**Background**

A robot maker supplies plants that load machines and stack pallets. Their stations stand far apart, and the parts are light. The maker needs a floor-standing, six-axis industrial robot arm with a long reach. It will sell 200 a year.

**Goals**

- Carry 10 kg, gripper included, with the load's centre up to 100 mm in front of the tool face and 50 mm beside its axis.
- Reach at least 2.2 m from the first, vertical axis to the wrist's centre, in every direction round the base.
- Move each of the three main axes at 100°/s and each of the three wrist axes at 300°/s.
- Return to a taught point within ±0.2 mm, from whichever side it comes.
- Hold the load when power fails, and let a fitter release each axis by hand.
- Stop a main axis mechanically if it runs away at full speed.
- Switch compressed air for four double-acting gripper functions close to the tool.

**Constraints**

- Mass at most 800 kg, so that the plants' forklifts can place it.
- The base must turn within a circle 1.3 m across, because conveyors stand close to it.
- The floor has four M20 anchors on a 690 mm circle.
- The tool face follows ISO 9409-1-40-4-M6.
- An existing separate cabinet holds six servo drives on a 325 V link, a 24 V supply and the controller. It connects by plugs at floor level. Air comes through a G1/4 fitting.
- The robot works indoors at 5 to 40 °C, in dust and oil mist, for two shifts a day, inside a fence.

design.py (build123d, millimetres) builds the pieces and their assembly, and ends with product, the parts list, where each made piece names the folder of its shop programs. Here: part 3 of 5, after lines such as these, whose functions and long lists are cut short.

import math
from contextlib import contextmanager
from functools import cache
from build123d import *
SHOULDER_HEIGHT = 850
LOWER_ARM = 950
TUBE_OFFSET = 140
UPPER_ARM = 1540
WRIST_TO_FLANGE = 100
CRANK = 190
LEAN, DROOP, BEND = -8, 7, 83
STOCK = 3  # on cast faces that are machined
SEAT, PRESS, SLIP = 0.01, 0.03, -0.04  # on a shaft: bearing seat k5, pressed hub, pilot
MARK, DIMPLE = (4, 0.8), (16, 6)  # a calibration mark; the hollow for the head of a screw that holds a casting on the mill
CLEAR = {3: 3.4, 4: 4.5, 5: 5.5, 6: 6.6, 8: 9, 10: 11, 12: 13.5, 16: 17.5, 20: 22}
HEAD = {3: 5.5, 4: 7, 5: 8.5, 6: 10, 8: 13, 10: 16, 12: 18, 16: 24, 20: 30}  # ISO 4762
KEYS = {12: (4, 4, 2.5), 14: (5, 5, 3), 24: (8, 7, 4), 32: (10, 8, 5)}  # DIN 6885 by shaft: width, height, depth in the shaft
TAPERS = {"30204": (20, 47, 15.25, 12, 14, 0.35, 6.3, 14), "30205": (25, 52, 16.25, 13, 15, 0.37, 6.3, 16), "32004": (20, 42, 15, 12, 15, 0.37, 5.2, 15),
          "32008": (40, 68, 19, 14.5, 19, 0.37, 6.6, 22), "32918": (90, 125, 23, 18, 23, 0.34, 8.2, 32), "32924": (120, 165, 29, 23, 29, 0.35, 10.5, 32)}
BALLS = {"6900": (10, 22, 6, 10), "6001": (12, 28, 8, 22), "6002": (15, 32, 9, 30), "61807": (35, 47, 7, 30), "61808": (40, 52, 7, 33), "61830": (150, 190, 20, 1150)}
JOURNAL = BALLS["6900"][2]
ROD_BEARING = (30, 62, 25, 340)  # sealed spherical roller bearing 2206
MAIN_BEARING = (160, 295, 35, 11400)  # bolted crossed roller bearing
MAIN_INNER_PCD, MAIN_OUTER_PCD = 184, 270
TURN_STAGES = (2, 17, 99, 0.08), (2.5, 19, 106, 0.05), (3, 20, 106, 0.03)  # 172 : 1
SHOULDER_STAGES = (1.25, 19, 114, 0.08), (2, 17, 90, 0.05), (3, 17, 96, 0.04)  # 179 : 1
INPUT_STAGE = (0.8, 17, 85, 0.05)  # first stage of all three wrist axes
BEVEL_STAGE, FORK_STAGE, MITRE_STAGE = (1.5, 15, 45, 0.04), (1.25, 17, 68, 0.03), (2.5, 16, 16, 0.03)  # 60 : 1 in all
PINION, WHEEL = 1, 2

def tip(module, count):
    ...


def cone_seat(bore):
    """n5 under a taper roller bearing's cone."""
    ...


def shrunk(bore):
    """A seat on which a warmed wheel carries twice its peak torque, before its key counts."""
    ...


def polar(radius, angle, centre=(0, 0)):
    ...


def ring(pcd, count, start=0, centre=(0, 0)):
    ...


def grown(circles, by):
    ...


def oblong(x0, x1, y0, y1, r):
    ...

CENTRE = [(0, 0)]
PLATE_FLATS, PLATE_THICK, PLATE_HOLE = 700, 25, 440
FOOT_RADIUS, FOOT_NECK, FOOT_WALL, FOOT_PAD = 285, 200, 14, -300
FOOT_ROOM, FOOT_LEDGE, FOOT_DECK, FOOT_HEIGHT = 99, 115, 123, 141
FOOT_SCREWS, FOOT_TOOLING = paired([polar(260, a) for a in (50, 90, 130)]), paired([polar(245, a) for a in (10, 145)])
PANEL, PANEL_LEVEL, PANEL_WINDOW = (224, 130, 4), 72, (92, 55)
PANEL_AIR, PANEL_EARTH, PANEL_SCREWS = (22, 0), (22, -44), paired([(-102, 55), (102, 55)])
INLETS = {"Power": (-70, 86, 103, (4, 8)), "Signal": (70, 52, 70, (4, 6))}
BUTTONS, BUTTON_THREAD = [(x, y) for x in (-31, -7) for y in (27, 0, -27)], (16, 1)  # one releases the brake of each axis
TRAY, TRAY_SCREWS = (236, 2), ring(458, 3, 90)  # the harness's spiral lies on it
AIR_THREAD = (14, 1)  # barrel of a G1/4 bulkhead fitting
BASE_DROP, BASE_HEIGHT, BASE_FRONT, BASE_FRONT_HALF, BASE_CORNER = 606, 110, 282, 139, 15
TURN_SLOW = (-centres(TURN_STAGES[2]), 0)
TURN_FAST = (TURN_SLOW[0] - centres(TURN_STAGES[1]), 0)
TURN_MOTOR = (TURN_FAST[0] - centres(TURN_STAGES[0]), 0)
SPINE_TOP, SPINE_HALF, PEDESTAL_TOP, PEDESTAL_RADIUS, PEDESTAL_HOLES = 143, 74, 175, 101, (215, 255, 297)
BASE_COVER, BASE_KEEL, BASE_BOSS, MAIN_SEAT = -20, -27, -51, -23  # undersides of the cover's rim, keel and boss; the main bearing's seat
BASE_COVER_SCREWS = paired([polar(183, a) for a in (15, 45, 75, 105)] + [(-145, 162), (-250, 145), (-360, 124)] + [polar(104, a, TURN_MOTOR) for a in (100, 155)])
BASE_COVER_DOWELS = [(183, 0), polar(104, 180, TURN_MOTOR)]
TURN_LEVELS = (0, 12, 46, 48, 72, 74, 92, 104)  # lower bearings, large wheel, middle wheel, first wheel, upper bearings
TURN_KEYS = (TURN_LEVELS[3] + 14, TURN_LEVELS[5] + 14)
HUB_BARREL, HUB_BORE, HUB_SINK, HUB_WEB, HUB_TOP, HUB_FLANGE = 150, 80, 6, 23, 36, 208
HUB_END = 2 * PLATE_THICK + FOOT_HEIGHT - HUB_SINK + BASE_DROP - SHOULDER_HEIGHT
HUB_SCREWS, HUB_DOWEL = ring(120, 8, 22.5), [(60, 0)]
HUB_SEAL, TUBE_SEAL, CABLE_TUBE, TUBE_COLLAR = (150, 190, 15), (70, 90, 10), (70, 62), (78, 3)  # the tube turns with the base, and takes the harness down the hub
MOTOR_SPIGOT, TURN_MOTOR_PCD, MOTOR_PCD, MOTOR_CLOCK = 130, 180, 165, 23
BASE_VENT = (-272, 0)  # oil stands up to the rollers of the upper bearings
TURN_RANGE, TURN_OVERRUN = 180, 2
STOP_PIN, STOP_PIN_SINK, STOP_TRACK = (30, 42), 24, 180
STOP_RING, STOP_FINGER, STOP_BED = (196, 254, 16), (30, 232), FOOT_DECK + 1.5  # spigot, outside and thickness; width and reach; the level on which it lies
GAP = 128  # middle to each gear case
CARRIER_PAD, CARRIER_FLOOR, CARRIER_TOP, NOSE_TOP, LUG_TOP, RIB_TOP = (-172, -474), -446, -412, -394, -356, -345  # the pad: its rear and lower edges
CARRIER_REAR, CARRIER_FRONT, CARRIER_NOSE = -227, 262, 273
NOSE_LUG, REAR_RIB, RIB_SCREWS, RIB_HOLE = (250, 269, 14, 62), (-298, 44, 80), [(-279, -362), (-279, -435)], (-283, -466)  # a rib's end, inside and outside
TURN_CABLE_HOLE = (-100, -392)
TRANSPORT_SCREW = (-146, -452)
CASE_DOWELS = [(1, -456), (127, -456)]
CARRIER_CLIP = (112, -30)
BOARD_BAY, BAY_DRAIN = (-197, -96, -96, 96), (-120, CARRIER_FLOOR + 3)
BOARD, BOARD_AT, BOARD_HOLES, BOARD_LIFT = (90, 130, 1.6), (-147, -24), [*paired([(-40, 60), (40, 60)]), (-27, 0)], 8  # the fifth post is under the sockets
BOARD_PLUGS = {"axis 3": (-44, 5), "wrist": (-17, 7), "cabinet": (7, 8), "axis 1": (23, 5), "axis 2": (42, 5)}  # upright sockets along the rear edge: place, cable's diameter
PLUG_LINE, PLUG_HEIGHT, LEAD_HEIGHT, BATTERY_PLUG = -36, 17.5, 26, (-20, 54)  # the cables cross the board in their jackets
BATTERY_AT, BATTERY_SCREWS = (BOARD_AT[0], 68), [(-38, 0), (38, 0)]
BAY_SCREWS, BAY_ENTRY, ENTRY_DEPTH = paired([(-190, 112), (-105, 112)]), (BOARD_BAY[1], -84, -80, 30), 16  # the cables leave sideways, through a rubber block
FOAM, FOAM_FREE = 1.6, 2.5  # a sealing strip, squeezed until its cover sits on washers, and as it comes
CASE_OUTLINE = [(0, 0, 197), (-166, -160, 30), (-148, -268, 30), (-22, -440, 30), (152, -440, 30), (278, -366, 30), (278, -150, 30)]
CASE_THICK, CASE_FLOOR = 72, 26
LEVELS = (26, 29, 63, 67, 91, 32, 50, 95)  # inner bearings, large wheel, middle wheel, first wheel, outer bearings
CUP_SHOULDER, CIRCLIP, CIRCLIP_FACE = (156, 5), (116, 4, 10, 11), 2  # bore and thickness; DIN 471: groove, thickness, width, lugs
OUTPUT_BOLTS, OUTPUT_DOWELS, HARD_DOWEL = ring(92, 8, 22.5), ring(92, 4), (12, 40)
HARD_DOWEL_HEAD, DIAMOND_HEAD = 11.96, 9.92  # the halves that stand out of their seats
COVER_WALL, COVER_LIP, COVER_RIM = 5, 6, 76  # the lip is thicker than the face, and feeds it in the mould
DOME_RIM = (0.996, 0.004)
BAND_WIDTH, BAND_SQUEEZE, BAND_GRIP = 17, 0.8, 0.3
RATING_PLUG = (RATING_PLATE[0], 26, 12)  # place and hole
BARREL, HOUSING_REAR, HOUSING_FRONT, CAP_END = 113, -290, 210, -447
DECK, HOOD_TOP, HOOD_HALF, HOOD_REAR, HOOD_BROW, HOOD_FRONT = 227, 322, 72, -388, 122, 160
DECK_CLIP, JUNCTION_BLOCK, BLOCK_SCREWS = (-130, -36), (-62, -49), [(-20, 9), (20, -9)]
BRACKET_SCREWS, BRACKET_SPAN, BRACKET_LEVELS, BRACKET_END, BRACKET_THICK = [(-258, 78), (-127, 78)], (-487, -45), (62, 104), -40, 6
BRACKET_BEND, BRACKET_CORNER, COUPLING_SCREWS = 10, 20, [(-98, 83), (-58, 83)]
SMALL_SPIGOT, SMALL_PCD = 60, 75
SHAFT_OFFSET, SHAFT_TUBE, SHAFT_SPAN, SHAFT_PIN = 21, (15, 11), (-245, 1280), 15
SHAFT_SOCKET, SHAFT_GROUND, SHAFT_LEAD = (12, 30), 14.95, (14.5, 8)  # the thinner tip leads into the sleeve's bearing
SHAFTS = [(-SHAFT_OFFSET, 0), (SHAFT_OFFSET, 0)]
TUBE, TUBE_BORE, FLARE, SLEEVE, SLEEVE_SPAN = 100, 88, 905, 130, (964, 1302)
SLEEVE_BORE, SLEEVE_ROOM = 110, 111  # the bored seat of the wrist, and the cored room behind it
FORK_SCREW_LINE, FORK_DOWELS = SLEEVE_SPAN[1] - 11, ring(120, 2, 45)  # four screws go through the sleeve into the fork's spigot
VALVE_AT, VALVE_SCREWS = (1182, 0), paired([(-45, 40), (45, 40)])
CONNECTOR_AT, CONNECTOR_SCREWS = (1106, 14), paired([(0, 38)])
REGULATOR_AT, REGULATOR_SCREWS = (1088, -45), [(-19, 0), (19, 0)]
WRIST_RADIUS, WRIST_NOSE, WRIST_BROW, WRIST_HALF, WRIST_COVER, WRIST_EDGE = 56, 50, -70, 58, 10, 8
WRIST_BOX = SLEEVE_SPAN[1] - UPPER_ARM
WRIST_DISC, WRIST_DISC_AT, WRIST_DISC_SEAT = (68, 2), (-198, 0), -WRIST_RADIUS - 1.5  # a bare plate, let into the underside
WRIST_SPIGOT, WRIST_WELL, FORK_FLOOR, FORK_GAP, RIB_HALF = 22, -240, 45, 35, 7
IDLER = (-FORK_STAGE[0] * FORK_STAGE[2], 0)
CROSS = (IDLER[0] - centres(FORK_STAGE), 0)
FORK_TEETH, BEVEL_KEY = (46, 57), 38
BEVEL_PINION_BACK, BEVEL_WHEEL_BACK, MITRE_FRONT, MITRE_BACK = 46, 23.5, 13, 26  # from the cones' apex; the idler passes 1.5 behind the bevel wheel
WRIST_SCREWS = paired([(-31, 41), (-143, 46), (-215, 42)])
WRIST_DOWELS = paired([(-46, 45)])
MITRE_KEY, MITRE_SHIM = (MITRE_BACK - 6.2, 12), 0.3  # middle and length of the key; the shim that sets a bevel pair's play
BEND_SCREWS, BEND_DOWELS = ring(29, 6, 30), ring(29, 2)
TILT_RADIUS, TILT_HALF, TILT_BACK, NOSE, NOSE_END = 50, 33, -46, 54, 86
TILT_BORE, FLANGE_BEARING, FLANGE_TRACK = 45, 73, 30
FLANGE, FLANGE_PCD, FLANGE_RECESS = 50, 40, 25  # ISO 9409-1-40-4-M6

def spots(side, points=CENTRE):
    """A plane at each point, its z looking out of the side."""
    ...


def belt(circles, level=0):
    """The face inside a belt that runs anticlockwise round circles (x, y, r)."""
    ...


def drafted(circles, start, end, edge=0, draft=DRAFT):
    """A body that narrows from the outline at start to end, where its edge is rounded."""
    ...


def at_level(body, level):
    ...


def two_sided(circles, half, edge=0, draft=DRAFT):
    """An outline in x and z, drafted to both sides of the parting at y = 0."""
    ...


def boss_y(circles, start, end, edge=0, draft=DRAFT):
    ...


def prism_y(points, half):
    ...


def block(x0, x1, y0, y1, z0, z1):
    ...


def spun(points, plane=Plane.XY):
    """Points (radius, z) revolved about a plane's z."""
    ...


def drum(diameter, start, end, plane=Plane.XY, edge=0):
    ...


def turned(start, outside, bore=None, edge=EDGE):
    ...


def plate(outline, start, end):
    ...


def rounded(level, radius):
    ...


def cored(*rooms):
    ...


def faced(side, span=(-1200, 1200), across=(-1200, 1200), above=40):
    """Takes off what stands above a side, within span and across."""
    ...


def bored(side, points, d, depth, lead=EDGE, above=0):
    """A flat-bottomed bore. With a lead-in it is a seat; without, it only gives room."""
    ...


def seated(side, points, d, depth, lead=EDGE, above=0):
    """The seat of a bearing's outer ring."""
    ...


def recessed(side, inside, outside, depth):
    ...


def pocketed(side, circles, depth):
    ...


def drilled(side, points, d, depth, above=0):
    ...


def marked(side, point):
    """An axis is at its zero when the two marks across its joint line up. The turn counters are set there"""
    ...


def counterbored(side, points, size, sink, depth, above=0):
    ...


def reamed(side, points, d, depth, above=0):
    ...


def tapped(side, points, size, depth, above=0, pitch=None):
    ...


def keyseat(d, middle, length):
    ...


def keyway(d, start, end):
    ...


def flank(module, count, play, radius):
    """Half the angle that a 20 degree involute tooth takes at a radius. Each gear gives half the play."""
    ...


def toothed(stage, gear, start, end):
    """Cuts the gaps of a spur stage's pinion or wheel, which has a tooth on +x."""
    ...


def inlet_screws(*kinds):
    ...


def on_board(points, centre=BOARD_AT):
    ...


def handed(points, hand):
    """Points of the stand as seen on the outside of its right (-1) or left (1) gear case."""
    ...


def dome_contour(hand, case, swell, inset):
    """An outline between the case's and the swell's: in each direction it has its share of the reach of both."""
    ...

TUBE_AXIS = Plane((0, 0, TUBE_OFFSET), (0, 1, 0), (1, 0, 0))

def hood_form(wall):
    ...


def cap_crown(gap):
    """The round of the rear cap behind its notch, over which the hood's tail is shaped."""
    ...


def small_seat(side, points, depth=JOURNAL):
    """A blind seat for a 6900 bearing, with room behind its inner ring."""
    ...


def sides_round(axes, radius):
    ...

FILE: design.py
def make_front_stub():
    back, well = UPPER_ARM + CROSS[0] - BEVEL_PINION_BACK, UPPER_ARM + WRIST_WELL
    start, plug = SHAFT_SPAN[1] - SHAFT_SOCKET[1], SHAFT_SOCKET[0] + SLIP
    with BuildPart() as part:
        turned(start, [(7, start + 5, plug), (plug, well - 2), (12 + SEAT, well + 8), (16, back - 8), (12 + SEAT, back), (8 + SLIP / 2, back + 21)], edge=0.3)
        reamed(("+X", 6), [(0, SHAFT_SPAN[1] - SHAFT_PIN)], 4, 13)
        drilled(("+X", 4), [(0, back + 5)], 3, 9)
    return part.part


# Wrist
def wrist_outline(rear):
    upper = [(WRIST_BROW, WRIST_RADIUS - 49.5, 50), (rear + 12, WRIST_RADIUS - 10, 12)]
    return [(0, 0, WRIST_NOSE), *upper, *[(x, -z, r) for x, z, r in upper[::-1]]]


def make_wrist_fork():
    rear, back = WRIST_BOX - WRIST_SPIGOT, CROSS[0] - BEVEL_PINION_BACK
    with BuildPart() as part:
        add(two_sided(grown(wrist_outline(WRIST_BOX - STOCK), 1.5), WRIST_HALF + STOCK))
        add(spun([(0, rear - 40), (SLEEVE_BORE / 2 + 2.5, rear - STOCK), (SLEEVE_BORE / 2 + 2.5, WRIST_BOX + 7), (0, WRIST_BOX + 7)], Plane.YZ))
        add([boss_y([(*CROSS, 35)], way * (WRIST_HALF + STOCK + 1), way * (RIB_HALF + STOCK), 4) for way in (-1, 1)], mode=Mode.SUBTRACT)
        gap = block(-68, 60, -FORK_GAP, FORK_GAP, -62, 62)
        cored(gap.fillet(3, gap.edges().filter_by(Axis.Z).group_by(Axis.X)[0]), drum(76, rear - 6, WRIST_WELL - STOCK, Plane.YZ), drum(SLEEVE + 2, rear - 41, rear - STOCK, Plane.YZ),
              drum(92, WRIST_WELL + 18, back - 13, Plane.YZ, 5), *[drum(22, rear, back + 16, Plane((0, y, 0), (0, 1, 0), (1, 0, 0))) for y, _ in SHAFTS],
              *[boss_y(oblong(back + 14, -76, -49, 49, 10), way * (FORK_FLOOR - 11), way * (RIB_HALF + STOCK + 1), 3) for way in (-1, 1)])
        for way, name in ((-1, "-Y"), (1, "+Y")):
            faced((name, way * WRIST_HALF))
            bored((name, way * WRIST_HALF), CENTRE, 90, WRIST_HALF - FORK_FLOOR, lead=0)
            pocketed((name, way * WRIST_HALF), [(-20, 0, 22), (*IDLER, 45), (*CROSS, 38), (*IDLER, 45)], WRIST_HALF - FORK_FLOOR)
            bored((name, way * FORK_FLOOR), [CROSS], 74, FORK_FLOOR - RIB_HALF, lead=0)
            seated((name, way * FORK_FLOOR), CENTRE, *BALLS["61808"][1:3], lead=0.3)
            bored((name, way * (FORK_FLOOR - 7)), CENTRE, 48, 4, lead=0)
            small_seat((name, way * FORK_FLOOR), [IDLER])
            small_seat((name, way * RIB_HALF), [CROSS])
            tapped((name, way * WRIST_HALF), WRIST_SCREWS, 4, 9)
            reamed((name, way * WRIST_HALF), WRIST_DOWELS, 4, 11)
        faced(("-X", rear))
        recessed(("-X", rear), SLEEVE_BORE + SLIP, 176, WRIST_SPIGOT)
        bored(("-X", rear), CENTRE, 82, WRIST_WELL - rear, lead=0)
        seated(("-X", WRIST_WELL), SHAFTS, BALLS["6001"][1], back - WRIST_WELL)
        bored(("-X", back), SHAFTS, 26, 13, lead=0)
        tapped(("-X", WRIST_WELL), CENTRE, 6, 13)
        for side in sides_round("YZ", SLEEVE_BORE / 2):
            tapped(side, [(FORK_SCREW_LINE - UPPER_ARM, 0)], 6, 16)
        reamed(("-X", WRIST_BOX), FORK_DOWELS, 5, 8)
        bored(("-Z", WRIST_DISC_SEAT - 2), [WRIST_DISC_AT], WRIST_DISC[0] + 0.5, 2, lead=0, above=1)
        marked(("+Z", WRIST_NOSE + 0.7), (0, -FORK_GAP - 6))
    return part.part


def make_wrist_cover():
    top = WRIST_HALF + WRIST_COVER
    with BuildPart() as part:
        plate(belt(wrist_outline(WRIST_BOX + 4)), WRIST_HALF, top)
        rounded(top, WRIST_EDGE)
        recessed(("+Z", top), 34, 42, 1.5)
        bored(("+Z", top), [CROSS], 16, 1, lead=0)
        counterbored(("+Z", top), WRIST_SCREWS, 4, 5, WRIST_COVER + 1)
        small_seat(("-Z", WRIST_HALF), [*CENTRE, IDLER, CROSS])
        reamed(("-Z", WRIST_HALF), WRIST_DOWELS, 4, 6)
    return part.part


def make_wrist_disc():
    with BuildPart() as part:
        with BuildSketch():
            Circle(WRIST_DISC[0] / 2)
        extrude(amount=WRIST_DISC[1])
    return part.part


def fork_gear(start, steps, count):
    """A spur gear in one arm of the fork; its outer journal runs in the cover."""
    turned(start, [*steps, (tip(FORK_STAGE[0], count), FORK_TEETH[1]), (12, WRIST_HALF), (10 + SEAT, WRIST_HALF + JOURNAL)], edge=0.3)


def make_cross_pinion():
    with BuildPart() as part:
        fork_gear(RIB_HALF - JOURNAL, [(10 + SEAT, RIB_HALF), (12 + PRESS, SHAFT_OFFSET + BEVEL_WHEEL_BACK + MITRE_SHIM), (17, FORK_TEETH[0])], FORK_STAGE[1])
        keyseat(12, BEVEL_KEY, 10)
        toothed(FORK_STAGE, PINION, *FORK_TEETH)
    return part.part


def make_idler():
    with BuildPart() as part:
        fork_gear(FORK_FLOOR - JOURNAL, [(10 + SEAT, FORK_FLOOR), (12, FORK_TEETH[0])], FORK_STAGE[2])
        drilled(("+Z", FORK_TEETH[1]), ring(48, 6), 17, FORK_TEETH[1] - FORK_TEETH[0] + 1)
        toothed(FORK_STAGE, WHEEL, *FORK_TEETH)
    return part.part


def make_bend_wheel():
    with BuildPart() as part:
        fork_gear(TILT_HALF - 2, [(40 + SLIP / 2, FORK_FLOOR - 8), (40 + SEAT, FORK_FLOOR), (43, FORK_TEETH[0])], FORK_STAGE[2])
        counterbored(("+Z", FORK_TEETH[1]), BEND_SCREWS, 5, 5, FORK_TEETH[1] - TILT_HALF + 3)
        reamed(("-Z", TILT_HALF - 2), BEND_DOWELS, 5, 8.5)
        toothed(FORK_STAGE, WHEEL, *FORK_TEETH)
    return part.part


def make_twist_wheel():
    with BuildPart() as part:
        fork_gear(MITRE_FRONT + 0.3, [(shrunk(14), MITRE_BACK + MITRE_SHIM), (35 + SEAT, TILT_HALF), (38, FORK_GAP + 1), (40 + SEAT, FORK_FLOOR), (43, FORK_TEETH[0])], FORK_STAGE[2])
        keyseat(14, *MITRE_KEY)
        tapped(("-Z", MITRE_FRONT + 0.3), CENTRE, 5, 11)
        toothed(FORK_STAGE, WHEEL, *FORK_TEETH)
    return part.part


def make_tilt_housing():
    _, seat, width = TAPERS["32004"][:3]
    with BuildPart() as part:
        add(two_sided([(0, 0, TILT_RADIUS), (-23, TILT_BACK - STOCK + 8, 8), (23, TILT_BACK - STOCK + 8, 8)], TILT_HALF + STOCK))
        add(spun([(0, 30), (NOSE / 2 + 3, 30), (NOSE / 2, NOSE_END + 2), (0, NOSE_END + STOCK)]))
        cored(drum(TILT_BORE - 2 * STOCK, TILT_BACK - STOCK - 1, MITRE_BACK - STOCK), drum(30, 0, NOSE_END + STOCK + 1))
        faced(("-Y", -TILT_HALF))
        bored(("-Y", -TILT_HALF), CENTRE, 40, 2, lead=0.3)
        tapped(("-Y", 2 - TILT_HALF), BEND_SCREWS, 5, 20)
        reamed(("-Y", 2 - TILT_HALF), BEND_DOWELS, 5, 8)
        marked(("-X", 0.7 - TILT_RADIUS), (6 - TILT_HALF, 0))
        marked(("-X", -NOSE / 2 - 0.4), (0, NOSE_END - 6))
        faced(("+Y", TILT_HALF))
        seated(("+Y", TILT_HALF), CENTRE, *BALLS["61807"][1:3], lead=0.3)
        bored(("+Y", MITRE_BACK), CENTRE, TILT_BORE - 0.5, MITRE_BACK - 9, lead=0)
        faced(("+Z", NOSE_END))
        seated(("+Z", NOSE_END), CENTRE, seat, NOSE_END - FLANGE_BEARING + width)
        bored(("+Z", FLANGE_BEARING - width), CENTRE, 36, FLANGE_BEARING - MITRE_BACK - 2 * width + 1, lead=0)
        faced(("-Z", TILT_BACK))
        bored(("-Z", TILT_BACK), CENTRE, TILT_BORE, MITRE_BACK - TILT_BACK)
        seated(("-Z", MITRE_BACK), CENTRE, seat, width)
    return part.part


def make_tool_flange():
    end = WRIST_TO_FLANGE
    with BuildPart() as part:
        turned(MITRE_FRONT + 0.3, [(shrunk(14), MITRE_BACK + MITRE_SHIM), (cone_seat(20), FLANGE_BEARING), (FLANGE_TRACK, NOSE_END + 1), (FLANGE, end)], [(0, end - 6), (FLANGE_RECESS, end)])
        keyseat(14, *MITRE_KEY)
        tapped(("-Z", MITRE_FRONT + 0.3), CENTRE, 5, 11)
        tapped(("+Z", end), ring(FLANGE_PCD, 4, 45), 6, 15)
        reamed(("+Z", end), [(FLANGE_PCD / 2, 0)], 6, 8)
        marked(("-X", -FLANGE / 2), (0, end - 7))
    return part.part


# Bought parts
def make_cap_screw(size, length):
    with BuildPart() as part:
        add(spun([(0, -length), (size * 0.42, -length), (size / 2, size * 0.08 - length), (size / 2, 0), (HEAD[size] / 2, 0), (HEAD[size] / 2, size * 0.9), (HEAD[size] / 2 - size * 0.1, size), (0, size)]))
        with BuildSketch(Plane.XY.offset(size)):
            RegularPolygon({3: 2.5, 4: 3, 5: 4, 6: 5, 8: 6, 10: 8, 12: 10, 16: 14, 20: 17}[size] / 2, 6, major_radius=False)
        extrude(amount=-0.55 * size, mode=Mode.SUBTRACT)
    return part.part


def make_button_screw(size, length):
    with BuildPart() as part:
        add(spun([(0, -length), (size * 0.42, -length), (size / 2, size * 0.08 - length), *[(r * size, z * size) for r, z in ((0.5, 0), (0.95, 0), (0.95, 0.08), (0.86, 0.22), (0.39, 0.55), (0, 0.55))]]))
        with BuildSketch(Plane.XY.offset(0.55 * size)):
            RegularPolygon(0.3 * size, 6, major_radius=False)
        extrude(amount=-0.35 * size, mode=Mode.SUBTRACT)
    return part.part


def make_ring(bore, outside, length):
    """Pins, spacers, shims and washers."""
    with BuildPart() as part:
        add(spun([(bore / 2, 0), (outside / 2, 0), (outside / 2, length), (bore / 2, length)]))
    return part.part


def make_hard_dowel():
    d, length = HARD_DOWEL
    with BuildPart() as part:
        turned(0, [(d, length / 2), (HARD_DOWEL_HEAD, length)])
    return part.part


def make_diamond_pin():
    with BuildPart() as part:
        turned(-15, [(10, 0), (DIAMOND_HEAD, 15)])
        with BuildSketch():
            Circle(6)
            Polygon((0, 6.5), (-4.5, 0), (0, -6.5), (4.5, 0), align=None, mode=Mode.SUBTRACT)
        extrude(amount=15, mode=Mode.SUBTRACT)
    return part.part


def make_key(d, length, fit=0):
    width, height, depth = KEYS[d]
    with BuildPart() as part:
        with BuildSketch(Plane.YZ.offset(d / 2 - depth)):
            SlotOverall(length + fit, width + fit, rotation=90)
        extrude(amount=height)
    return part.part


def ball_ring(rim, track, groove, width):
    with BuildPart() as part:
        add(spun([(rim / 2, 0), (track / 2, 0), (track / 2, width / 2 - groove), (track / 2 - groove, width / 2), (track / 2, width / 2 + groove), (track / 2, width), (rim / 2, width)]))
    return part.part


def make_outer_ring(bore, outside, width):
    return ball_ring(outside, bore + 0.32 * (outside - bore) + 0.1, 0.06 * (outside - bore), width)


def make_inner_ring(bore, outside, width):
    return ball_ring(bore, bore + 0.32 * (outside - bore), 0.06 * (outside - bore), width)


def roller_cones(name):
    """The angles of the cup's raceway and of the rollers' axes, the level where they meet, and the way from there to a roller's middle."""
    bore, outside, width, _, cone, ratio, roller, _ = TAPERS[name]
    angle = lean = math.atan(ratio / 1.5)
    pitch = (bore + outside) / 4
    for _ in range(12):
        lean = angle - math.atan(roller / 2 * math.sin(lean) / pitch)
    return angle, lean, width - 0.53 * cone - pitch / math.tan(lean), pitch / math.sin(lean)


def make_cup(name):
    _, outside, _, cup = TAPERS[name][:4]
    angle, _, apex, _ = roller_cones(name)
    with BuildPart() as part:
        add(spun([(0.04 - apex * math.tan(angle), 0), (outside / 2, 0), (outside / 2, cup), (0.04 + (cup - apex) * math.tan(angle), cup)]))
        fillet(part.edges().filter_by(GeomType.CIRCLE).group_by(Axis.Z)[0].sort_by(SortBy.RADIUS)[-1], 1)
    return part.part


def make_cone(name):
    """The inner ring with its cage and rollers, which run between two ribs."""
    bore, outside, width, _, cone, _, roller, count = TAPERS[name]
    angle, lean, apex, middle = roller_cones(name)
    low, high, half = width - 0.87 * cone, width - 0.19 * cone, 0.34 * cone
    r_low, r_high = [(z - apex) * math.tan(2 * lean - angle) + 0.05 for z in (low, high)]
    cage = [((bore + outside) / 4 + out * roller + way * 0.41 * cone * math.tan(lean), (low + high) / 2 + way * 0.41 * cone) for out, way in ((0.08, -1), (0.2, -1), (0.2, 1), (0.08, 1))]
    with BuildPart() as part:
        add(spun([(bore / 2, width - cone), (r_low + 0.12 * roller, width - cone), (r_low + 0.12 * roller, low), (r_low, low), (r_high, high), (r_high + 0.35 * roller, high),
                  (r_high + 0.35 * roller, width), (bore / 2, width)]))
        fillet(part.edges().filter_by(GeomType.CIRCLE).group_by(Axis.Z)[-1].sort_by(SortBy.RADIUS)[0], 1)
        add(spun(cage))
        with Locations(*[Rot(0, 0, 360 * k / count) * Pos(0, 0, apex) * Rot(0, math.degrees(lean), 0) * Pos(0, 0, middle) for k in range(count)]):
            Cone((middle - half) * math.tan(angle - lean), (middle + half) * math.tan(angle - lean), 2 * half)
    return part.part


def make_rod_bearing(outer):
    """The inner ring and its rollers, as one barrel, swivel in the outer ring's hollow sphere."""
    bore, outside, width, _ = ROD_BEARING
    with BuildPart() as part:
        add(spun([(bore / 2, -width / 2), (outside / 2, -width / 2), (outside / 2, width / 2), (bore / 2, width / 2)]))
        Sphere(27.04 if outer else 27, mode=Mode.SUBTRACT if outer else Mode.INTERSECT)
    return part.part


def make_main_bearing(outer):
    bore, outside, width, _ = MAIN_BEARING
    track, rim = (bore + outside) / 4 + (0.05 if outer else 0), (outside if outer else bore) / 2
    with BuildPart() as part:
        add(spun([(rim, 0), (track, 0), (track, width / 2 - 10), (track + 10, width / 2), (track, width / 2 + 10), (track, width), (rim, width)]))
        if outer:
            counterbored(("+Z", width), ring(MAIN_OUTER_PCD, 12), 10, 11, width + 1)
        else:
            drilled(("+Z", width), ring(MAIN_INNER_PCD, 12), 10, width + 1)
    return part.part


def make_seal(bore, outside, width):
    room = (outside - bore) / 2
    with BuildPart() as part:
        add(spun([(bore / 2 + a * room, b * width) for a, b in ((0.93, 0), (1, 0.1), (1, 0.9), (0.93, 1), (0.75, 1), (0.72, 0.28), (0.35, 0.28), (0.4, 0.92), (0.22, 0.92), (0, 0.72), (0.2, 0.28), (0.22, 0))]))
    return part.part


def make_sealing_cap(outside, width):
    with BuildPart() as part:
        turned(0, [(outside, width)], [(0, 2), (outside - 4, width)])
    return part.part


def make_grease_nipple():
    with BuildPart() as part:
        add([hexagon(7, 0, 3), spun([(0, -5.5), (3, -5.5), (3, 3), (2.2, 5), (2.2, 6), (3.25, 7.5), (3.25, 8.3), (2, 10.5), (0, 10.5)])])
        add(drum(2, -6, 11), mode=Mode.SUBTRACT)
    return part.part


def make_circlip():
    groove, thick, width, lug = CIRCLIP
    with BuildPart() as part:
        with BuildSketch():
            with Locations((0, 0.2 * width)):
                Circle(groove / 2 + 0.8 * width)
            with Locations((0, -groove / 2)):
                RectangleRounded(3 * lug, 2 * lug, 3)
                Rectangle(lug, 3 * lug, mode=Mode.SUBTRACT)
            Circle(groove / 2, mode=Mode.SUBTRACT)
            with Locations((0, -(groove + lug) / 2)), GridLocations(2 * lug, 0, 2, 1):
                Circle(1.75, mode=Mode.SUBTRACT)
        extrude(amount=thick)
    return part.part


def make_o_ring(middle, cord):
    with BuildPart() as part:
        Torus(middle / 2, cord / 2)
    return part.part


def bevel_gear(module, count, mate, play, face, hub, back, bore, front):
    """A straight bevel gear with its cone's apex at the origin."""
    cone = math.atan2(count, mate)
    slant, virtual = module * math.hypot(count, mate) / 2, count / math.cos(cone)
    rim = lambda h: (slant * math.sin(cone) + h * module * math.cos(cone), slant * math.cos(cone) - h * module * math.sin(cone))
    toe = lambda h: tuple(v * (1 - face / slant) for v in rim(h))
    heights = [(h, way) for way in (-1, 1) for h in (-1.25, -0.45, 0.25, 1.1)[::-way]]
    section = lambda z: Wire.make_polygon([(*polar(rim(h)[0] * z / rim(h)[1], 360 * k / count + way * flank(module, virtual, play, module * (virtual / 2 + h)) / math.cos(cone)), z)
                                           for k in range(count) for h, way in heights])
    teeth = spun([(bore / 2, front), (toe(-1.6)[0], front), toe(-1.6), toe(1), rim(1), rim(-1.6), (bore / 2, rim(-1.6)[1])])
    add(teeth.intersect(Solid.make_loft([section(toe(1)[1] - 1), section(rim(-1.6)[1] + 1)], ruled=True)))
    add(spun([(bore / 2, rim(-1.6)[1]), (hub / 2, rim(-1.6)[1]), (hub / 2, back), (bore / 2, back)]))


def make_bevel_pinion():
    with BuildPart() as part:
        bevel_gear(*BEVEL_STAGE, 9, 16, BEVEL_PINION_BACK, 8, 25)
        drilled(("+X", 8), [(0, BEVEL_PINION_BACK - 5)], 3, 17)
    return part.part


def make_bevel_wheel():
    module, pinion, wheel, play = BEVEL_STAGE
    with BuildPart() as part:
        bevel_gear(module, wheel, pinion, play, 9, 56, BEVEL_WHEEL_BACK, 12, 10)
        keyway(12, 0, 30)
    return part.part


def make_mitre_gear():
    """Overhung, its roots have 340 MPa at the peak torque of axis 6, and 490 when the brake slips."""
    with BuildPart() as part:
        bevel_gear(*MITRE_STAGE, 10, 28, MITRE_BACK, 14, MITRE_FRONT)
        keyway(14, 0, 30)
    return part.part


# Servo motors, from the flange with the shaft along +z: rotor's diameter and span, brake's and resolver's likewise, shaft, pinion and its span
MOTORS = {"Turn": ((88, -150, -25), (104, -245, -197), (52, -280, -255), 40, TURN_STAGES[0], (PEDESTAL_TOP - TURN_LEVELS[6] - 2, PEDESTAL_TOP - TURN_LEVELS[5] + 1)),
          "Shoulder": ((96, -120, -20), (120, -172, -126), (52, -200, -175), 30, SHOULDER_STAGES[0], (LEVELS[5] - 2, LEVELS[6] + 1)),
          "Wrist": ((34, -72, -12), (56, -104, -78), (37, -120, -107), 16, INPUT_STAGE, (15, 37))}
TURN_PLUG = (62, -228)  # its angle and level
MOTOR_NOSE, MOTOR_SEAL = 3.5, (MOTORS["Shoulder"][3], 42, 7)  # the shoulder motors' noses lie under the oil, and a lip seal keeps their brakes dry
MOTOR_END, MOTOR_PLUG = -202, -186  # without its end cover, a shoulder motor and its pinion come out between the gear cases


def motor_flutes():
    add([drum(19, -241, -14, Plane((*p, 0))) for p in ring(MOTOR_PCD, 4, 45)], mode=Mode.SUBTRACT)


def motor_plug(plane, start, end):
    """The keyed socket, and the coupling ring of the plug that brings power, brake and resolver leads."""
    add([drum(24, start, end - 1, plane), drum(29, end - 8, end, plane, 1)])


def motor_inside(kind, spigot, height):
    rotor, brake, resolver, shaft = MOTORS[kind][:4]
    add(drum(spigot + SLIP, 0, height))
    add([drum(rotor[0] + 2, rotor[1] - 0.1, rotor[2] + 0.1), drum(*brake), drum(*resolver), drum(shaft + 0.1, resolver[1], height)], mode=Mode.SUBTRACT)


def make_turn_motor():
    with BuildPart() as part:
        add(drum(2 * PEDESTAL_RADIUS - 2, -16, 0))
        add(drafted([(0, 0, 81)], -16, -193, 8, draft=0.5))
        add(drafted([(0, 0, 67)], -190, -294, 8, draft=2))
        motor_plug(Plane((0, 0, TURN_PLUG[1]), (0, 0, 1), (*polar(1, TURN_PLUG[0]), 0)), 55, 76)
        motor_inside("Turn", MOTOR_SPIGOT, MOTOR_NOSE)
        drilled(("-Z", -16), ring(TURN_MOTOR_PCD, 4, 45), CLEAR[10], 17)
    return part.part


def make_shoulder_motor():
    fins = [p for z in range(-22, -150, -12) for p in ((74, z), (82, z - 3), (82, z - 6), (74, z - 9))]
    with BuildPart() as part:
        add(spun([(0, -14), (74, -14), *fins, (74, -154), (81, -156), (81, MOTOR_END), (0, MOTOR_END)]))
        motor_flutes()
        extrude(belt(oblong(-68, 68, -68, 68, 10)), -14)
        motor_plug(Plane((0, 0, MOTOR_PLUG), (0, 0, 1), (0, -1, 0)), 70, 92)
        motor_inside("Shoulder", MOTOR_SPIGOT, MOTOR_NOSE)
        bored(("+Z", MOTOR_NOSE), CENTRE, *MOTOR_SEAL[1:])
        drilled(("-Z", -14), ring(MOTOR_PCD, 4, 45), CLEAR[10], 15)
    return part.part


def make_motor_end_cover():
    with BuildPart() as part:
        add(spun([(66, MOTOR_END), (81, MOTOR_END), (81, -232), (75, -240), (0, -240), (0, -236), (66, -236)]))
        motor_flutes()
    return part.part


def make_wrist_motor():
    with BuildPart() as part:
        extrude(belt(oblong(-35, 35, -35, 35, 17)), -125)
        add([drum(10, -126, -8, Plane((*p, 0))).fuse(drum(16, -126, -8, Plane((p[0] * 1.15, p[1] * 1.15, 0)))) for p in ring(SMALL_PCD, 4, 45)], mode=Mode.SUBTRACT)
        add(block(-44, -34, -14, 14, -112, -88))  # socket
        motor_inside("Wrist", SMALL_SPIGOT, 2.5)
        drilled(("-Z", -8), ring(SMALL_PCD, 4, 45), CLEAR[5], 9)
    return part.part


def make_rotor(kind):
    (d, start, end), _, resolver, shaft, stage, teeth = MOTORS[kind]
    with BuildPart() as part:
        turned(resolver[1] + 1, [(shaft, start), (d, end), (shaft, 4), (stage[0] * (stage[1] - 3), teeth[0]), (tip(*stage[:2]), teeth[1])], edge=0.3)
        toothed(stage, PINION, *teeth)
    return part.part


def make_motor_ring(kind, index):
    """A motor's brake (1) or resolver (2)."""
    d, start, end = MOTORS[kind][index]
    with BuildPart() as part:
        turned(start, [(d, end)], [(MOTORS[kind][3] + 1, end)])
    return part.part


def make_band(hand):
    """Edge trim that grips the domed cover's rim and bears on the gear case."""
    outline, top = handed(CASE_OUTLINE, hand), CASE_THICK + BAND_WIDTH
    with BuildPart() as part:
        add(drafted(grown(outline, 2), CASE_THICK - BAND_SQUEEZE, top, 2.5, draft=3))
        add(drafted(grown(outline, -10), CASE_THICK - 1, top + 1, draft=3), mode=Mode.SUBTRACT)
        outer, inner = (drafted(dome_contour(hand, *DOME_RIM, 2 + depth), COVER_RIM, top + 1, draft=3) for depth in (BAND_GRIP, COVER_LIP - BAND_GRIP))
        add(outer.cut(inner), mode=Mode.SUBTRACT)
    return part.part

def make_hood_seal():
    wall = hood_form(0).cut(hood_form(5))
    under = lambda gap: (block(HOOD_REAR - 5, HOOD_FRONT + 5, -BARREL, BARREL, DECK - 10, DECK + gap), cap_crown(gap))
    with BuildPart() as part:
        add(wall.cut(wall.cut(*under(FOAM))).cut(*under(FOAM - FOAM_FREE)))
    return part.part


def make_bay_seal():
    with BuildPart() as part:
        with BuildSketch():
            add(belt(grown(oblong(*BOARD_BAY, 8), 8)))
            add(belt(oblong(*BOARD_BAY, 8)), mode=Mode.SUBTRACT)
        extrude(amount=FOAM_FREE)
    return part.part


def make_cable_entry():
    with BuildPart() as part:
        add(block(*BAY_ENTRY, CARRIER_TOP - ENTRY_DEPTH, CARRIER_TOP))
        for y, d in BOARD_PLUGS.values():
            drilled(("+X", BAY_ENTRY[1]), [(BOARD_AT[1] + y, CARRIER_FLOOR + LEAD_HEIGHT)], d, 13)
    return part.part


def make_eye_bolt():
    with BuildPart() as part:
        add(spun([(0, -25), (6, -25), (6, 0), (16, 0), (15, 6), (8, 10), (0, 10)]))
        with Locations((0, 0, 27.5)):
            Torus(21, 6, rotation=(90, 0, 0))
    return part.part


def hexagon(flats, start, end):
    return Solid.extrude(Face(Wire.make_polygon([(*p, start) for p in ring(flats / math.cos(math.pi / 6), 6)])), (0, 0, end - start))


def make_oil_plug():
    with BuildPart() as part:
        turned(-12, [(16, 0), (21, 3)])
        add(hexagon(8, -4, 3), mode=Mode.SUBTRACT)
    return part.part


def make_drain_plug():
    with BuildPart() as part:
        add([drum(6, -8, 0), hexagon(14, 0, 9)])
    return part.part


def make_blanking_plug():
    with BuildPart() as part:
        turned(-8, [(RATING_PLUG[2] + 3 * PRESS, 0), (RATING_PLUG[2] + 4, 1.5)], [(RATING_PLUG[2] - 3, 0), (0, 1.5)])
    return part.part


def make_standoff(size, length, flats):
    with BuildPart() as part:
        add([hexagon(flats, 0, length), drum(size, -1.5 * size, 0)])
        add(drum(size, max(1, length - 14), length), mode=Mode.SUBTRACT)
    return part.part


def make_buffer(d, height):
    with BuildPart() as part:
        add([drafted([(0, 0, d / 2)], 0, height, 4, draft=5), drum(6, -10, 0)])
    return part.part


def make_grommet(hole, bore, wall):
    with BuildPart() as part:
        turned(-wall - 2, [(hole + 2, -wall), (hole, 0), (hole + 4, 2.5)], [(bore, 2.5)])
    return part.part


def make_harness_clip(bore, reach):
    """Its screw stands at the origin, and the cables run along x."""
    axis = Plane((0, reach, bore / 2 + 1.5), (0, 1, 0), (1, 0, 0))
    with BuildPart() as part:
        add([block(-7.5, 7.5, -7.5, reach + 1, 0, 2), drum(bore + 2.6, -7.5, 7.5, axis)])
        add(drum(bore, -8, 8, axis), mode=Mode.SUBTRACT)
        drilled(("+Z", 2), CENTRE, 6.4, 3)
    return part.part


def make_earth_lug():
    with BuildPart() as part:
        add([drum(10, 0, 2), block(-2.5, 2.5, -18, -4, 0, 2)])
        drilled(("+Z", 2), CENTRE, 5.3, 3)
    return part.part


def make_junction_block():
    """The harness from the foot plugs into its front; the leads of the upper arm plug into three of its faces."""
    with BuildPart() as part:
        add([block(-25, 25, -15, 15, 0, 3), drafted(oblong(-12, 12, -15, 15, 3), 0, 68, 2, draft=0)])
        drilled(("+Z", 3), BLOCK_SCREWS, CLEAR[4], 4)
    return part.part


def make_battery():
    with BuildPart() as part:
        add([block(-43, 43, -8, 8, 0, 3), drafted(oblong(-27, 27, -23, 23, 4), 0, 31, 3)])
        drilled(("+Z", 3), BATTERY_SCREWS, CLEAR[4], 4)
    return part.part


def make_inlet(kind):
    x, length, spacing, (columns, rows) = INLETS[kind]
    half, way = length / 2, math.copysign(1, x)
    with BuildPart() as part:
        extrude(belt(oblong(x - 21.5, x + 21.5, -spacing / 2 - 5, spacing / 2 + 5, 4)), 4)
        extrude(belt(oblong(x - 20, x + 20, -half - 2.5, half + 2.5, 5)), 28)
        extrude(belt(oblong(x - 16, x + 16, 1 - half, half - 1, 3)), -18)
        add(block(x - 16, x + 16, 1 - half, half - 1, 14, 29), mode=Mode.SUBTRACT)
        with Locations((x, 0, 19)), GridLocations(7, length / (rows + 1), columns, rows):
            Cylinder(1.25, 10)
        lever = [(x - way * 5, 9), (x + way * 44, 9), (x + way * 44, 21), (x + way * 8, 27), (x - way * 5, 22)]  # it lies open
        add(prism_y(lever, half + 4.5).cut(block(x - 38, x + 38, -half - 3, half + 3, 0, 30)))
        add([drum(8, *span, Plane.XZ.shift_origin((x, 0, 16))) for span in ((-half - 7, -half - 2), (half + 2, half + 7))])
        drilled(("+Z", 4), inlet_screws(kind), CLEAR[4], 5)
    return part.part


def make_release_button():
    with BuildPart() as part:
        turned(-26, [(14, -15), (BUTTON_THREAD[0], 0), (18, 2), (12, 2.3)], edge=0.2)
        add([block(x - 0.25, x + 0.25, -1.4, 1.4, -33, -26) for x in (-4, 0, 4)])
    return part.part


def make_air_inlet():
    with BuildPart() as part:
        add([drum(AIR_THREAD[0], -14, 0), hexagon(17, 0, 14)])
        add([drum(6, -14, 4), drum(13.157, 3, 14)], mode=Mode.SUBTRACT)  # G1/4 outside
    return part.part


def make_air_coupling():
    """A manifold block on the hose bracket, with an elbow on top."""
    x = BRACKET_SPAN[0] + BRACKET_THICK
    with BuildPart() as part:
        add(drafted(oblong(x, x + 26, -112, -44, 3), 58, 160, 2, draft=0))
        add([drum(15, 160, 205, Plane((x + 13, -96, 0)), 3), drum(12, 0, 22, Plane((x + 13, -96, 196), (0, 1, 0), (-1, 0, 0)))])
        add(drum(18, 158, 176, Plane((x + 13, -96, 0))))
        drilled(("-X", x), COUPLING_SCREWS, 6, 14)
    return part.part


def make_valve_block():
    with BuildPart() as part:
        add([block(-50, 50, -46, 46, 0, 5), block(-39, 39, -50, 50, 0, 24)])
        add([drafted(oblong(-37, 37, y - 11, y + 11, 3), 24, 62, 2, draft=0) for y in (-36, -12, 12, 36)])  # four valves
        add([drum(11, 62, 72, Plane((x, y, 0))) for x in (0, 20) for y in (-36, -12, 12, 36)])  # their outlets
        add(drum(14, 50, 62, Plane((-5, 0, 13), (1, 0, 0), (0, -1, 0))))  # supply
        drilled(("+Z", 5), VALVE_SCREWS, CLEAR[4], 6)
    return part.part


def make_valve_connector():
    """A surface housing, and on it a round-backed hood with a cable gland, held down by a lever."""
    gland = Plane((0, -12, 78), (0, 1, 0), (-1, 0, 0))
    with BuildPart() as part:
        extrude(belt(oblong(-11, 11, -44, 44, 6)), 5)
        add([drafted(oblong(-22, 22, -31, 31, 14), 0, 50, 3), drafted(oblong(-24, 24, -33, 33, 15), 44, 54, 2)])
        hood = belt([(-17, 58, 6), (17, 58, 6), (-1, 72, 24), (-11, 84, 12)], -30)
        hood = Solid.extrude(hood, (0, 0, 60))
        add(hood.fillet(5.5, at_level(hood, -30) + at_level(hood, 30)).rotate(Axis.X, 90))
        add([hexagon(19, 20, 29).moved(gland.location), drum(17, 20, 40, gland, 5)])
        add([boss_y([(0, 36, 6), (4, 66, 4)], way * 28, way * 34, 1) for way in (-1, 1)])
        drilled(("+Z", 5), CONNECTOR_SCREWS, CLEAR[4], 6)
    return part.part


def make_air_regulator():
    with BuildPart() as part:
        add([block(-24, 24, -13, 13, 0, 5), drafted(oblong(-14, 14, -13, 13, 3), 0, 18, 1, draft=0), drafted([(0, 0, 13)], 18, 38, 7, draft=5)])
        add([drum(9, 0, 20, Plane((0, 8.4, 12), (0, 1, 0), (-1, 0, 0))), drum(10, 0, 27, Plane((2, 0, 10), (1, 0, 0), (0, -1, 0)), 2),
             drum(11, -12, 12, Plane((2, -21.5, 0)), 2)])  # inlet, and the outlet's elbow
        drilled(("+Z", 5), REGULATOR_SCREWS, CLEAR[4], 6)
    return part.part


# Assembly: the steps below place every copy, in the order in which it is fitted
# Screws go in with locking compound and case joints with flange sealant; the three main gearboxes hold oil, the rest grease. None of these is drawn
# Dowels, spring pins, lip seals, rubber clamps and the rim bands are drawn at their fitted size, without the oversize by which they grip
X, Y, Z = Vector(1, 0, 0), Vector(0, 1, 0), Vector(0, 0, 1)
FLIP = Rot(180, 0, 0)
FOOT = Pos(0, 0, 2 * PLATE_THICK)
BASE = Pos(0, 0, SHOULDER_HEIGHT - BASE_DROP)
STAND = Pos(0, 0, SHOULDER_HEIGHT)
LOWER = STAND * Rot(0, LEAN, 0)
CRANKED = STAND * Rot(0, DROOP, 0)
ROD = CRANKED * Pos(-CRANK, 0, 0) * Rot(0, LEAN - DROOP, 0)
UPPER = LOWER * Pos(0, 0, LOWER_ARM) * Rot(0, DROOP - LEAN, 0)
ALONG = UPPER * TUBE_AXIS.location
WRIST = UPPER * Pos(UPPER_ARM, 0, TUBE_OFFSET)
TILT = WRIST * Rot(0, 90 + BEND, 0)
VALVES = UPPER * Pos(0, 0, TUBE_OFFSET + SLEEVE / 2 + 7)
PLACES, BODY_OF, JOINT_OF = {}, {}, {}
JOINS, JOINTS, COUPLES, STEPS = [], [], [], [[]]


def on(frame, side, points=CENTRE):
    return [frame * plane.location for plane in spots(side, points)]


def outward(frame, hand, level=0):
    return on(frame, ("+Y" if hand > 0 else "-Y", hand * level))[0]


def up(frame, z, point=(0, 0)):
    return frame * Pos(*point, z)


def toward(frame, way=Z):
    return (frame * Pos(way)).position - frame.position


def listed(vector):
    return [round(v, 6) for v in vector]


def place_of(copy):
    piece, _, number = copy.rpartition("-")
    return PLACES[piece][int(number) - 1]


def placed(piece, body, place, pressed=None):
    PLACES.setdefault(piece, []).append(place)
    copy = f"{piece}-{len(PLACES[piece])}"
    BODY_OF[copy] = body
    if pressed:
        JOINS.append([copy, pressed, "press"])
    return copy


def step(copies, way, travel):
    STEPS[-1].append({"put": copies, **({"from": listed(way), "travel": travel} if STEPS[-1] else {})})


def put(piece, body, place, way=Z, travel=60, pressed=None):
    """Fits one copy, or several at once, from a direction in the piece's own frame."""
    places = place if isinstance(place, list) else [place]
    copies = [placed(piece, body, p, pressed) for p in places]
    step(copies, toward(places[0], way), travel)
    return copies[0]


def by_path(*moves):
    """The last step takes several moves, given from its place outward."""
    STEPS[-1][-1] = {"put": STEPS[-1][-1]["put"], "path": [listed(move) for move in moves]}


@contextmanager
def group(name, way, travel):
    STEPS.append([])
    yield
    steps = STEPS.pop()
    STEPS[-1] += [{"group": name, "steps": steps}, {"put": ["@" + name], "from": listed(way), "travel": travel}]


def screws(size, length, body, places):
    put(f"Screw M{size}x{length}", body, places, travel=length + 20)


def dowels(host, places):
    put("Dowel", BODY_OF[host], [up(p, -15) for p in places], travel=40, pressed=host)


def dowel_pair(host, places):
    """A round pin locates. The second is a diamond pin, relieved toward the first, which only keeps the piece from turning."""
    dowels(host, places[:1])
    diamond = Plane(places[1].position, places[0].position - places[1].position, toward(places[1])).location
    put("Diamond pin", BODY_OF[host], diamond, travel=40, pressed=host)


def hard_dowels(host, places):
    put("Dowel 12x40", BODY_OF[host], [up(p, -HARD_DOWEL[1] / 2) for p in places], travel=50, pressed=host)


def bearing(name, place, outer_body, inner_body, way=Z, travel=60, housing=None, shaft=None):
    rings = ("cup", "cone") if name in TAPERS else ("outer ring", "inner ring")
    copies = [placed(f"Bearing {name} {rings[0]}", outer_body, place, housing), placed(f"Bearing {name} {rings[1]}", inner_body, place, shaft)]
    step(copies, toward(place, way), travel)
    return copies


def press(host, *copies):
    JOINS.extend([copy, host, "press"] for copy in copies)


def clip(body, place, way=Z):
    put("Harness clip", body, place, way, 40)
    screws(6, 12, body, [up(place, 2)])


def hinge(name, parent, body, frame, axis=Z, span=None):
    JOINT_OF[body] = {"name": name, "type": "hinge", "on": parent, "moves": body, "at": listed(frame.position), "axis": listed(toward(frame, axis)), **({"range": span} if span else {})}
    JOINTS.append(JOINT_OF[body])


def sense(a, b):
    """-1 where two gears' axes look opposite ways."""
    return -1 if toward(a).dot(toward(b)) < -0.5 else 1


def meshed(place, count, mate, mate_count):
    """A gear's place, turned so that its teeth stand in the gaps of its mate."""
    def bearing_of(a, b):
        point = (a.inverse() * up(b, 10)).position
        return math.degrees(math.atan2(point.Y, point.X))
    turn = bearing_of(place, mate) + (180 + sense(place, mate) * bearing_of(mate, place) * mate_count) / count
    return place * Rot(0, 0, turn % (360 / count))


def geared(gear, count, mate, mate_count, parent):
    """Gives a gear's body its hinge, and lets it follow its mate, or roll round a mate that stands still."""
    hinge(BODY_OF[gear], parent, BODY_OF[gear], place_of(gear))
    leader, way = (JOINT_OF[BODY_OF[mate]], -1) if BODY_OF[mate] in JOINT_OF else (JOINT_OF[parent], 1)
    way *= sense(place_of(gear), place_of(mate)) * round(toward(place_of(mate)).dot(Vector(leader["axis"])))
    COUPLES.append({"follows": BODY_OF[gear], "drive": leader["name"], "ratio": way * mate_count / count, "between": [gear, mate]})


def motor(kind, axis, body, place, wheel, travel=120):
    stage, spinning, name = MOTORS[kind][4], f"{axis} rotor", "Twist" if axis == "axis 6" else kind
    if kind != "Wrist":
        put("Motor O-ring", body, up(place, 4.25), -Z)
    copies = [placed(piece, body, place) for piece in (f"{name} motor", f"{name} brake", f"{name} resolver", *["Motor end cover"] * (kind == "Shoulder"))]
    if kind == "Shoulder":
        copies.append(placed("Motor seal", body, up(place, MOTOR_NOSE - MOTOR_SEAL[2])))
    rotor = placed(f"{name} rotor", spinning, meshed(place, stage[1], place_of(wheel), stage[2]))
    step([*copies, rotor], toward(place, -Z), travel)
    geared(rotor, stage[1], wheel, stage[2], body)
    size, length, flange, pcd = {"Turn": (10, 35, 16, TURN_MOTOR_PCD), "Shoulder": (10, 30, 14, MOTOR_PCD), "Wrist": (5, 20, 8, SMALL_PCD)}[kind]
    screws(size, length, body, on(place, ("-Z", -flange), ring(pcd, 4, 45)))


TRAIN_SHAFTS = (("slow shaft", "30205", 32), ("fast shaft", "30204", 24))  # bearings and the wheel's seat


def train_bearings(axis, case, frame, points, levels):
    return [bearing(size, up(frame, levels[0] - TAPERS[size][2], point), BODY_OF[case], f"{axis} {name}", travel=140, housing=case)[1] for point, (name, size, _) in zip(points, TRAIN_SHAFTS)]


def gear_train(axis, case, frame, stages, output, pieces, points, levels, key_levels, cones, order):
    """Sets both intermediate shafts of a main axis into their cones, or into the case with their bearings on. Gives the first wheel, and the cups that the lid takes."""
    body, made, cups = BODY_OF[case], {}, []
    places = [meshed(up(frame, 0, points[0]), stages[2][1], place_of(output), stages[2][2])]
    places.append(meshed(up(frame, 0, points[1]), stages[1][1], places[0], stages[1][2]))
    for k in order:
        name, (_, size, seat) = f"{axis} {TRAIN_SHAFTS[k][0]}", TRAIN_SHAFTS[k]
        with group(name, toward(frame), 150):
            shaft = put(pieces[k][0], name, places[k], pressed=cones and cones[k])
            put(f"Key {KEYS[seat][0]}x20", name, up(places[k], key_levels[k]), X, 60, shaft)
            made[k] = shaft, put(pieces[k][1], name, places[k], Z if key_levels[k] > levels[3] else -Z, 80, shaft)
            if not cones:
                bearing(size, up(places[k], levels[0] - TAPERS[size][2]), body, name, -Z, housing=case, shaft=shaft)
        if k and not cones:  # its bearing passes beside the middle wheel
            by_path(Z * 18, X * -10, Z * 130)
    for k, (name, size, _) in enumerate(TRAIN_SHAFTS):
        _, outside, width = TAPERS[size][:3]
        back = up(places[k], levels[7] + width)
        cups.append(bearing(size, back * FLIP, body, f"{axis} {name}", -Z, shaft=made[k][0])[0])
        put(f"Shim {outside - 10}x{outside}", body, back)
    geared(made[0][0], stages[2][1], output, stages[2][2], body)
    geared(made[1][0], stages[1][1], made[0][1], stages[1][2], body)
    return made[1][1], cups


def build_turn_gearbox():
    """Axis 1 on the bench, built up on its cover."""
    hinge("axis 1", "foot", "stand", up(BASE, MAIN_SEAT), span=[-TURN_RANGE, TURN_RANGE])
    cover = put("Base cover", "stand", BASE)
    put("Stop pin", "stand", up(BASE, BASE_BOSS + STOP_PIN_SINK - STOP_PIN[1], (-STOP_TRACK, 0)), -Z, pressed=cover)
    dowel_pair(cover, on(BASE, ("+Z", 0), BASE_COVER_DOWELS))
    inner = bearing("main", up(BASE, MAIN_SEAT), "stand", "foot", travel=140)[1]
    screws(10, 40, "stand", on(BASE, ("+Z", TURN_LEVELS[1] - 11), ring(MAIN_OUTER_PCD, 12)))
    wheel = put("Turn wheel", "foot", BASE, travel=120)
    hub = put("Turn hub", "foot", BASE, travel=150)
    press(hub, wheel, inner)
    screws(10, 55, "foot", on(BASE, ("+Z", HUB_TOP), ring(MAIN_INNER_PCD, 12)))
    dowels(hub, on(BASE, ("-Z", HUB_END), HUB_DOWEL))
    put("Seal 70x90", "foot", up(BASE, HUB_TOP - TUBE_SEAL[2] - 1), pressed=hub)
    put("Seal 150x190", "stand", up(BASE, BASE_BOSS + 1), -Z, pressed=cover)
    first, cups = gear_train("axis 1", cover, BASE, TURN_STAGES, wheel, (("Turn slow shaft", "Turn middle wheel"), ("Turn fast shaft", "Turn first wheel")),
                             (TURN_SLOW, TURN_FAST), TURN_LEVELS, TURN_KEYS, None, (0, 1))
    with group("base", Z, 260):
        base = put("Base", "stand", BASE)
        tube = put("Cable tube", "stand", BASE, travel=340, pressed=base)
        put("Hub clamp", "stand", up(BASE, HUB_END + 6), -Z, pressed=tube)
        for side in (("-Y", -GAP), ("+Y", GAP)):
            dowel_pair(base, on(STAND, side, CASE_DOWELS))
    press(base, *cups)
    screws(10, 30, "stand", on(BASE, ("-Z", BASE_COVER + 11), BASE_COVER_SCREWS))
    put("Oil plug", "stand", on(BASE, ("-Z", BASE_COVER + 3), [TURN_MOTOR]))
    put("Vent plug", "stand", up(BASE, SPINE_TOP - 1, BASE_VENT), travel=150)
    put("Base grommet", "stand", on(STAND, ("-X", CARRIER_REAR + 0.5), [TURN_CABLE_HOLE]), travel=90)
    motor("Turn", "axis 1", "stand", up(BASE, PEDESTAL_TOP, TURN_MOTOR) * FLIP, first)


def build_foot():
    put("Foot plate", "foot", Location())
    put("Sole ring", "foot", Pos(0, 0, PLATE_THICK))
    put("Loop tray", "foot", FOOT)
    put("Trunk clip", "foot", up(FOOT, TRAY[1], TRAY_SCREWS[0]) * Rot(0, 0, 180))
    screws(6, 12, "foot", on(FOOT, ("+Z", TRAY[1] + 2), TRAY_SCREWS[:1]) + on(FOOT, ("+Z", TRAY[1]), TRAY_SCREWS[1:]))
    with group("axis 1 gearbox", Z, 200):
        build_turn_gearbox()
        hinge("stop ring", "foot", "stop ring", up(FOOT, STOP_BED))
        put("Stop ring", "stop ring", up(FOOT, STOP_BED), -Z)
        put("Foot", "foot", FOOT, -Z)
        screws(12, 55, "foot", on(FOOT, ("-Z", FOOT_ROOM + 2), HUB_SCREWS))
    screws(12, 150, "foot", on(FOOT, ("+Z", FOOT_LEDGE - 13), FOOT_SCREWS))
    panel = on(FOOT, ("-X", FOOT_PAD), [(0, PANEL_LEVEL)])[0] * Rot(0, 0, 180)
    with group("connector panel", -X, 60):
        put("Connector panel", "foot", panel)
        put("Earth lug", "foot", on(panel, ("-Z", 0), [PANEL_EARTH])[0] * Rot(0, 0, -90))
        screws(5, 6, "foot", on(panel, ("-Z", -2), [PANEL_EARTH]))
    screws(6, 16, "foot", on(panel, ("+Z", PANEL[2]), PANEL_SCREWS))
    for kind in INLETS:
        put(f"{kind} connector", "foot", up(panel, PANEL[2]))
    screws(4, 8, "foot", on(panel, ("+Z", PANEL[2] + 4), inlet_screws()))
    put("Air inlet", "foot", up(panel, PANEL[2], PANEL_AIR))
    put("Release button", "foot", on(panel, ("+Z", PANEL[2]), BUTTONS))


def fit_tray():
    clip("stand", up(STAND, CARRIER_FLOOR, CARRIER_CLIP))
    put("Standoff M4x8", "stand", on(STAND, ("+Z", CARRIER_FLOOR), on_board(BOARD_HOLES)))
    board = up(STAND, CARRIER_FLOOR + BOARD_LIFT, BOARD_AT)
    put("Measuring board", "stand", board, travel=120)
    screws(4, 6, "stand", on(board, ("+Z", BOARD[2]), BOARD_HOLES))
    put("Battery", "stand", up(STAND, CARRIER_FLOOR, BATTERY_AT), travel=120)
    screws(4, 10, "stand", on(STAND, ("+Z", CARRIER_FLOOR + 3), on_board(BATTERY_SCREWS, BATTERY_AT)))
    JOINS.append([put("Cable entry", "stand", STAND), "Base-1", "glue"])
    put("Washer M6", "stand", on(STAND, ("+Z", CARRIER_TOP), BAY_SCREWS))
    with group("board cover", Z, 100):
        cover = put("Board cover", "stand", up(STAND, CARRIER_TOP + FOAM))
        JOINS.append([put("Bay seal", "stand", up(STAND, CARRIER_TOP + FOAM - FOAM_FREE), -Z), cover, "glue"])
    screws(5, 12, "stand", on(STAND, ("+Z", CARRIER_TOP + FOAM + 2), BAY_SCREWS))
    for side in (("-Y", -GAP), ("+Y", GAP)):
        screws(12, 16, "stand", on(STAND, side, [TRANSPORT_SCREW]))  # these screws keep the threads for the transport brackets clean
        screws(8, 20, "stand", on(STAND, (side[0], math.copysign(REAR_RIB[2] - 2 - DIMPLE[1], side[1])), RIB_SCREWS))
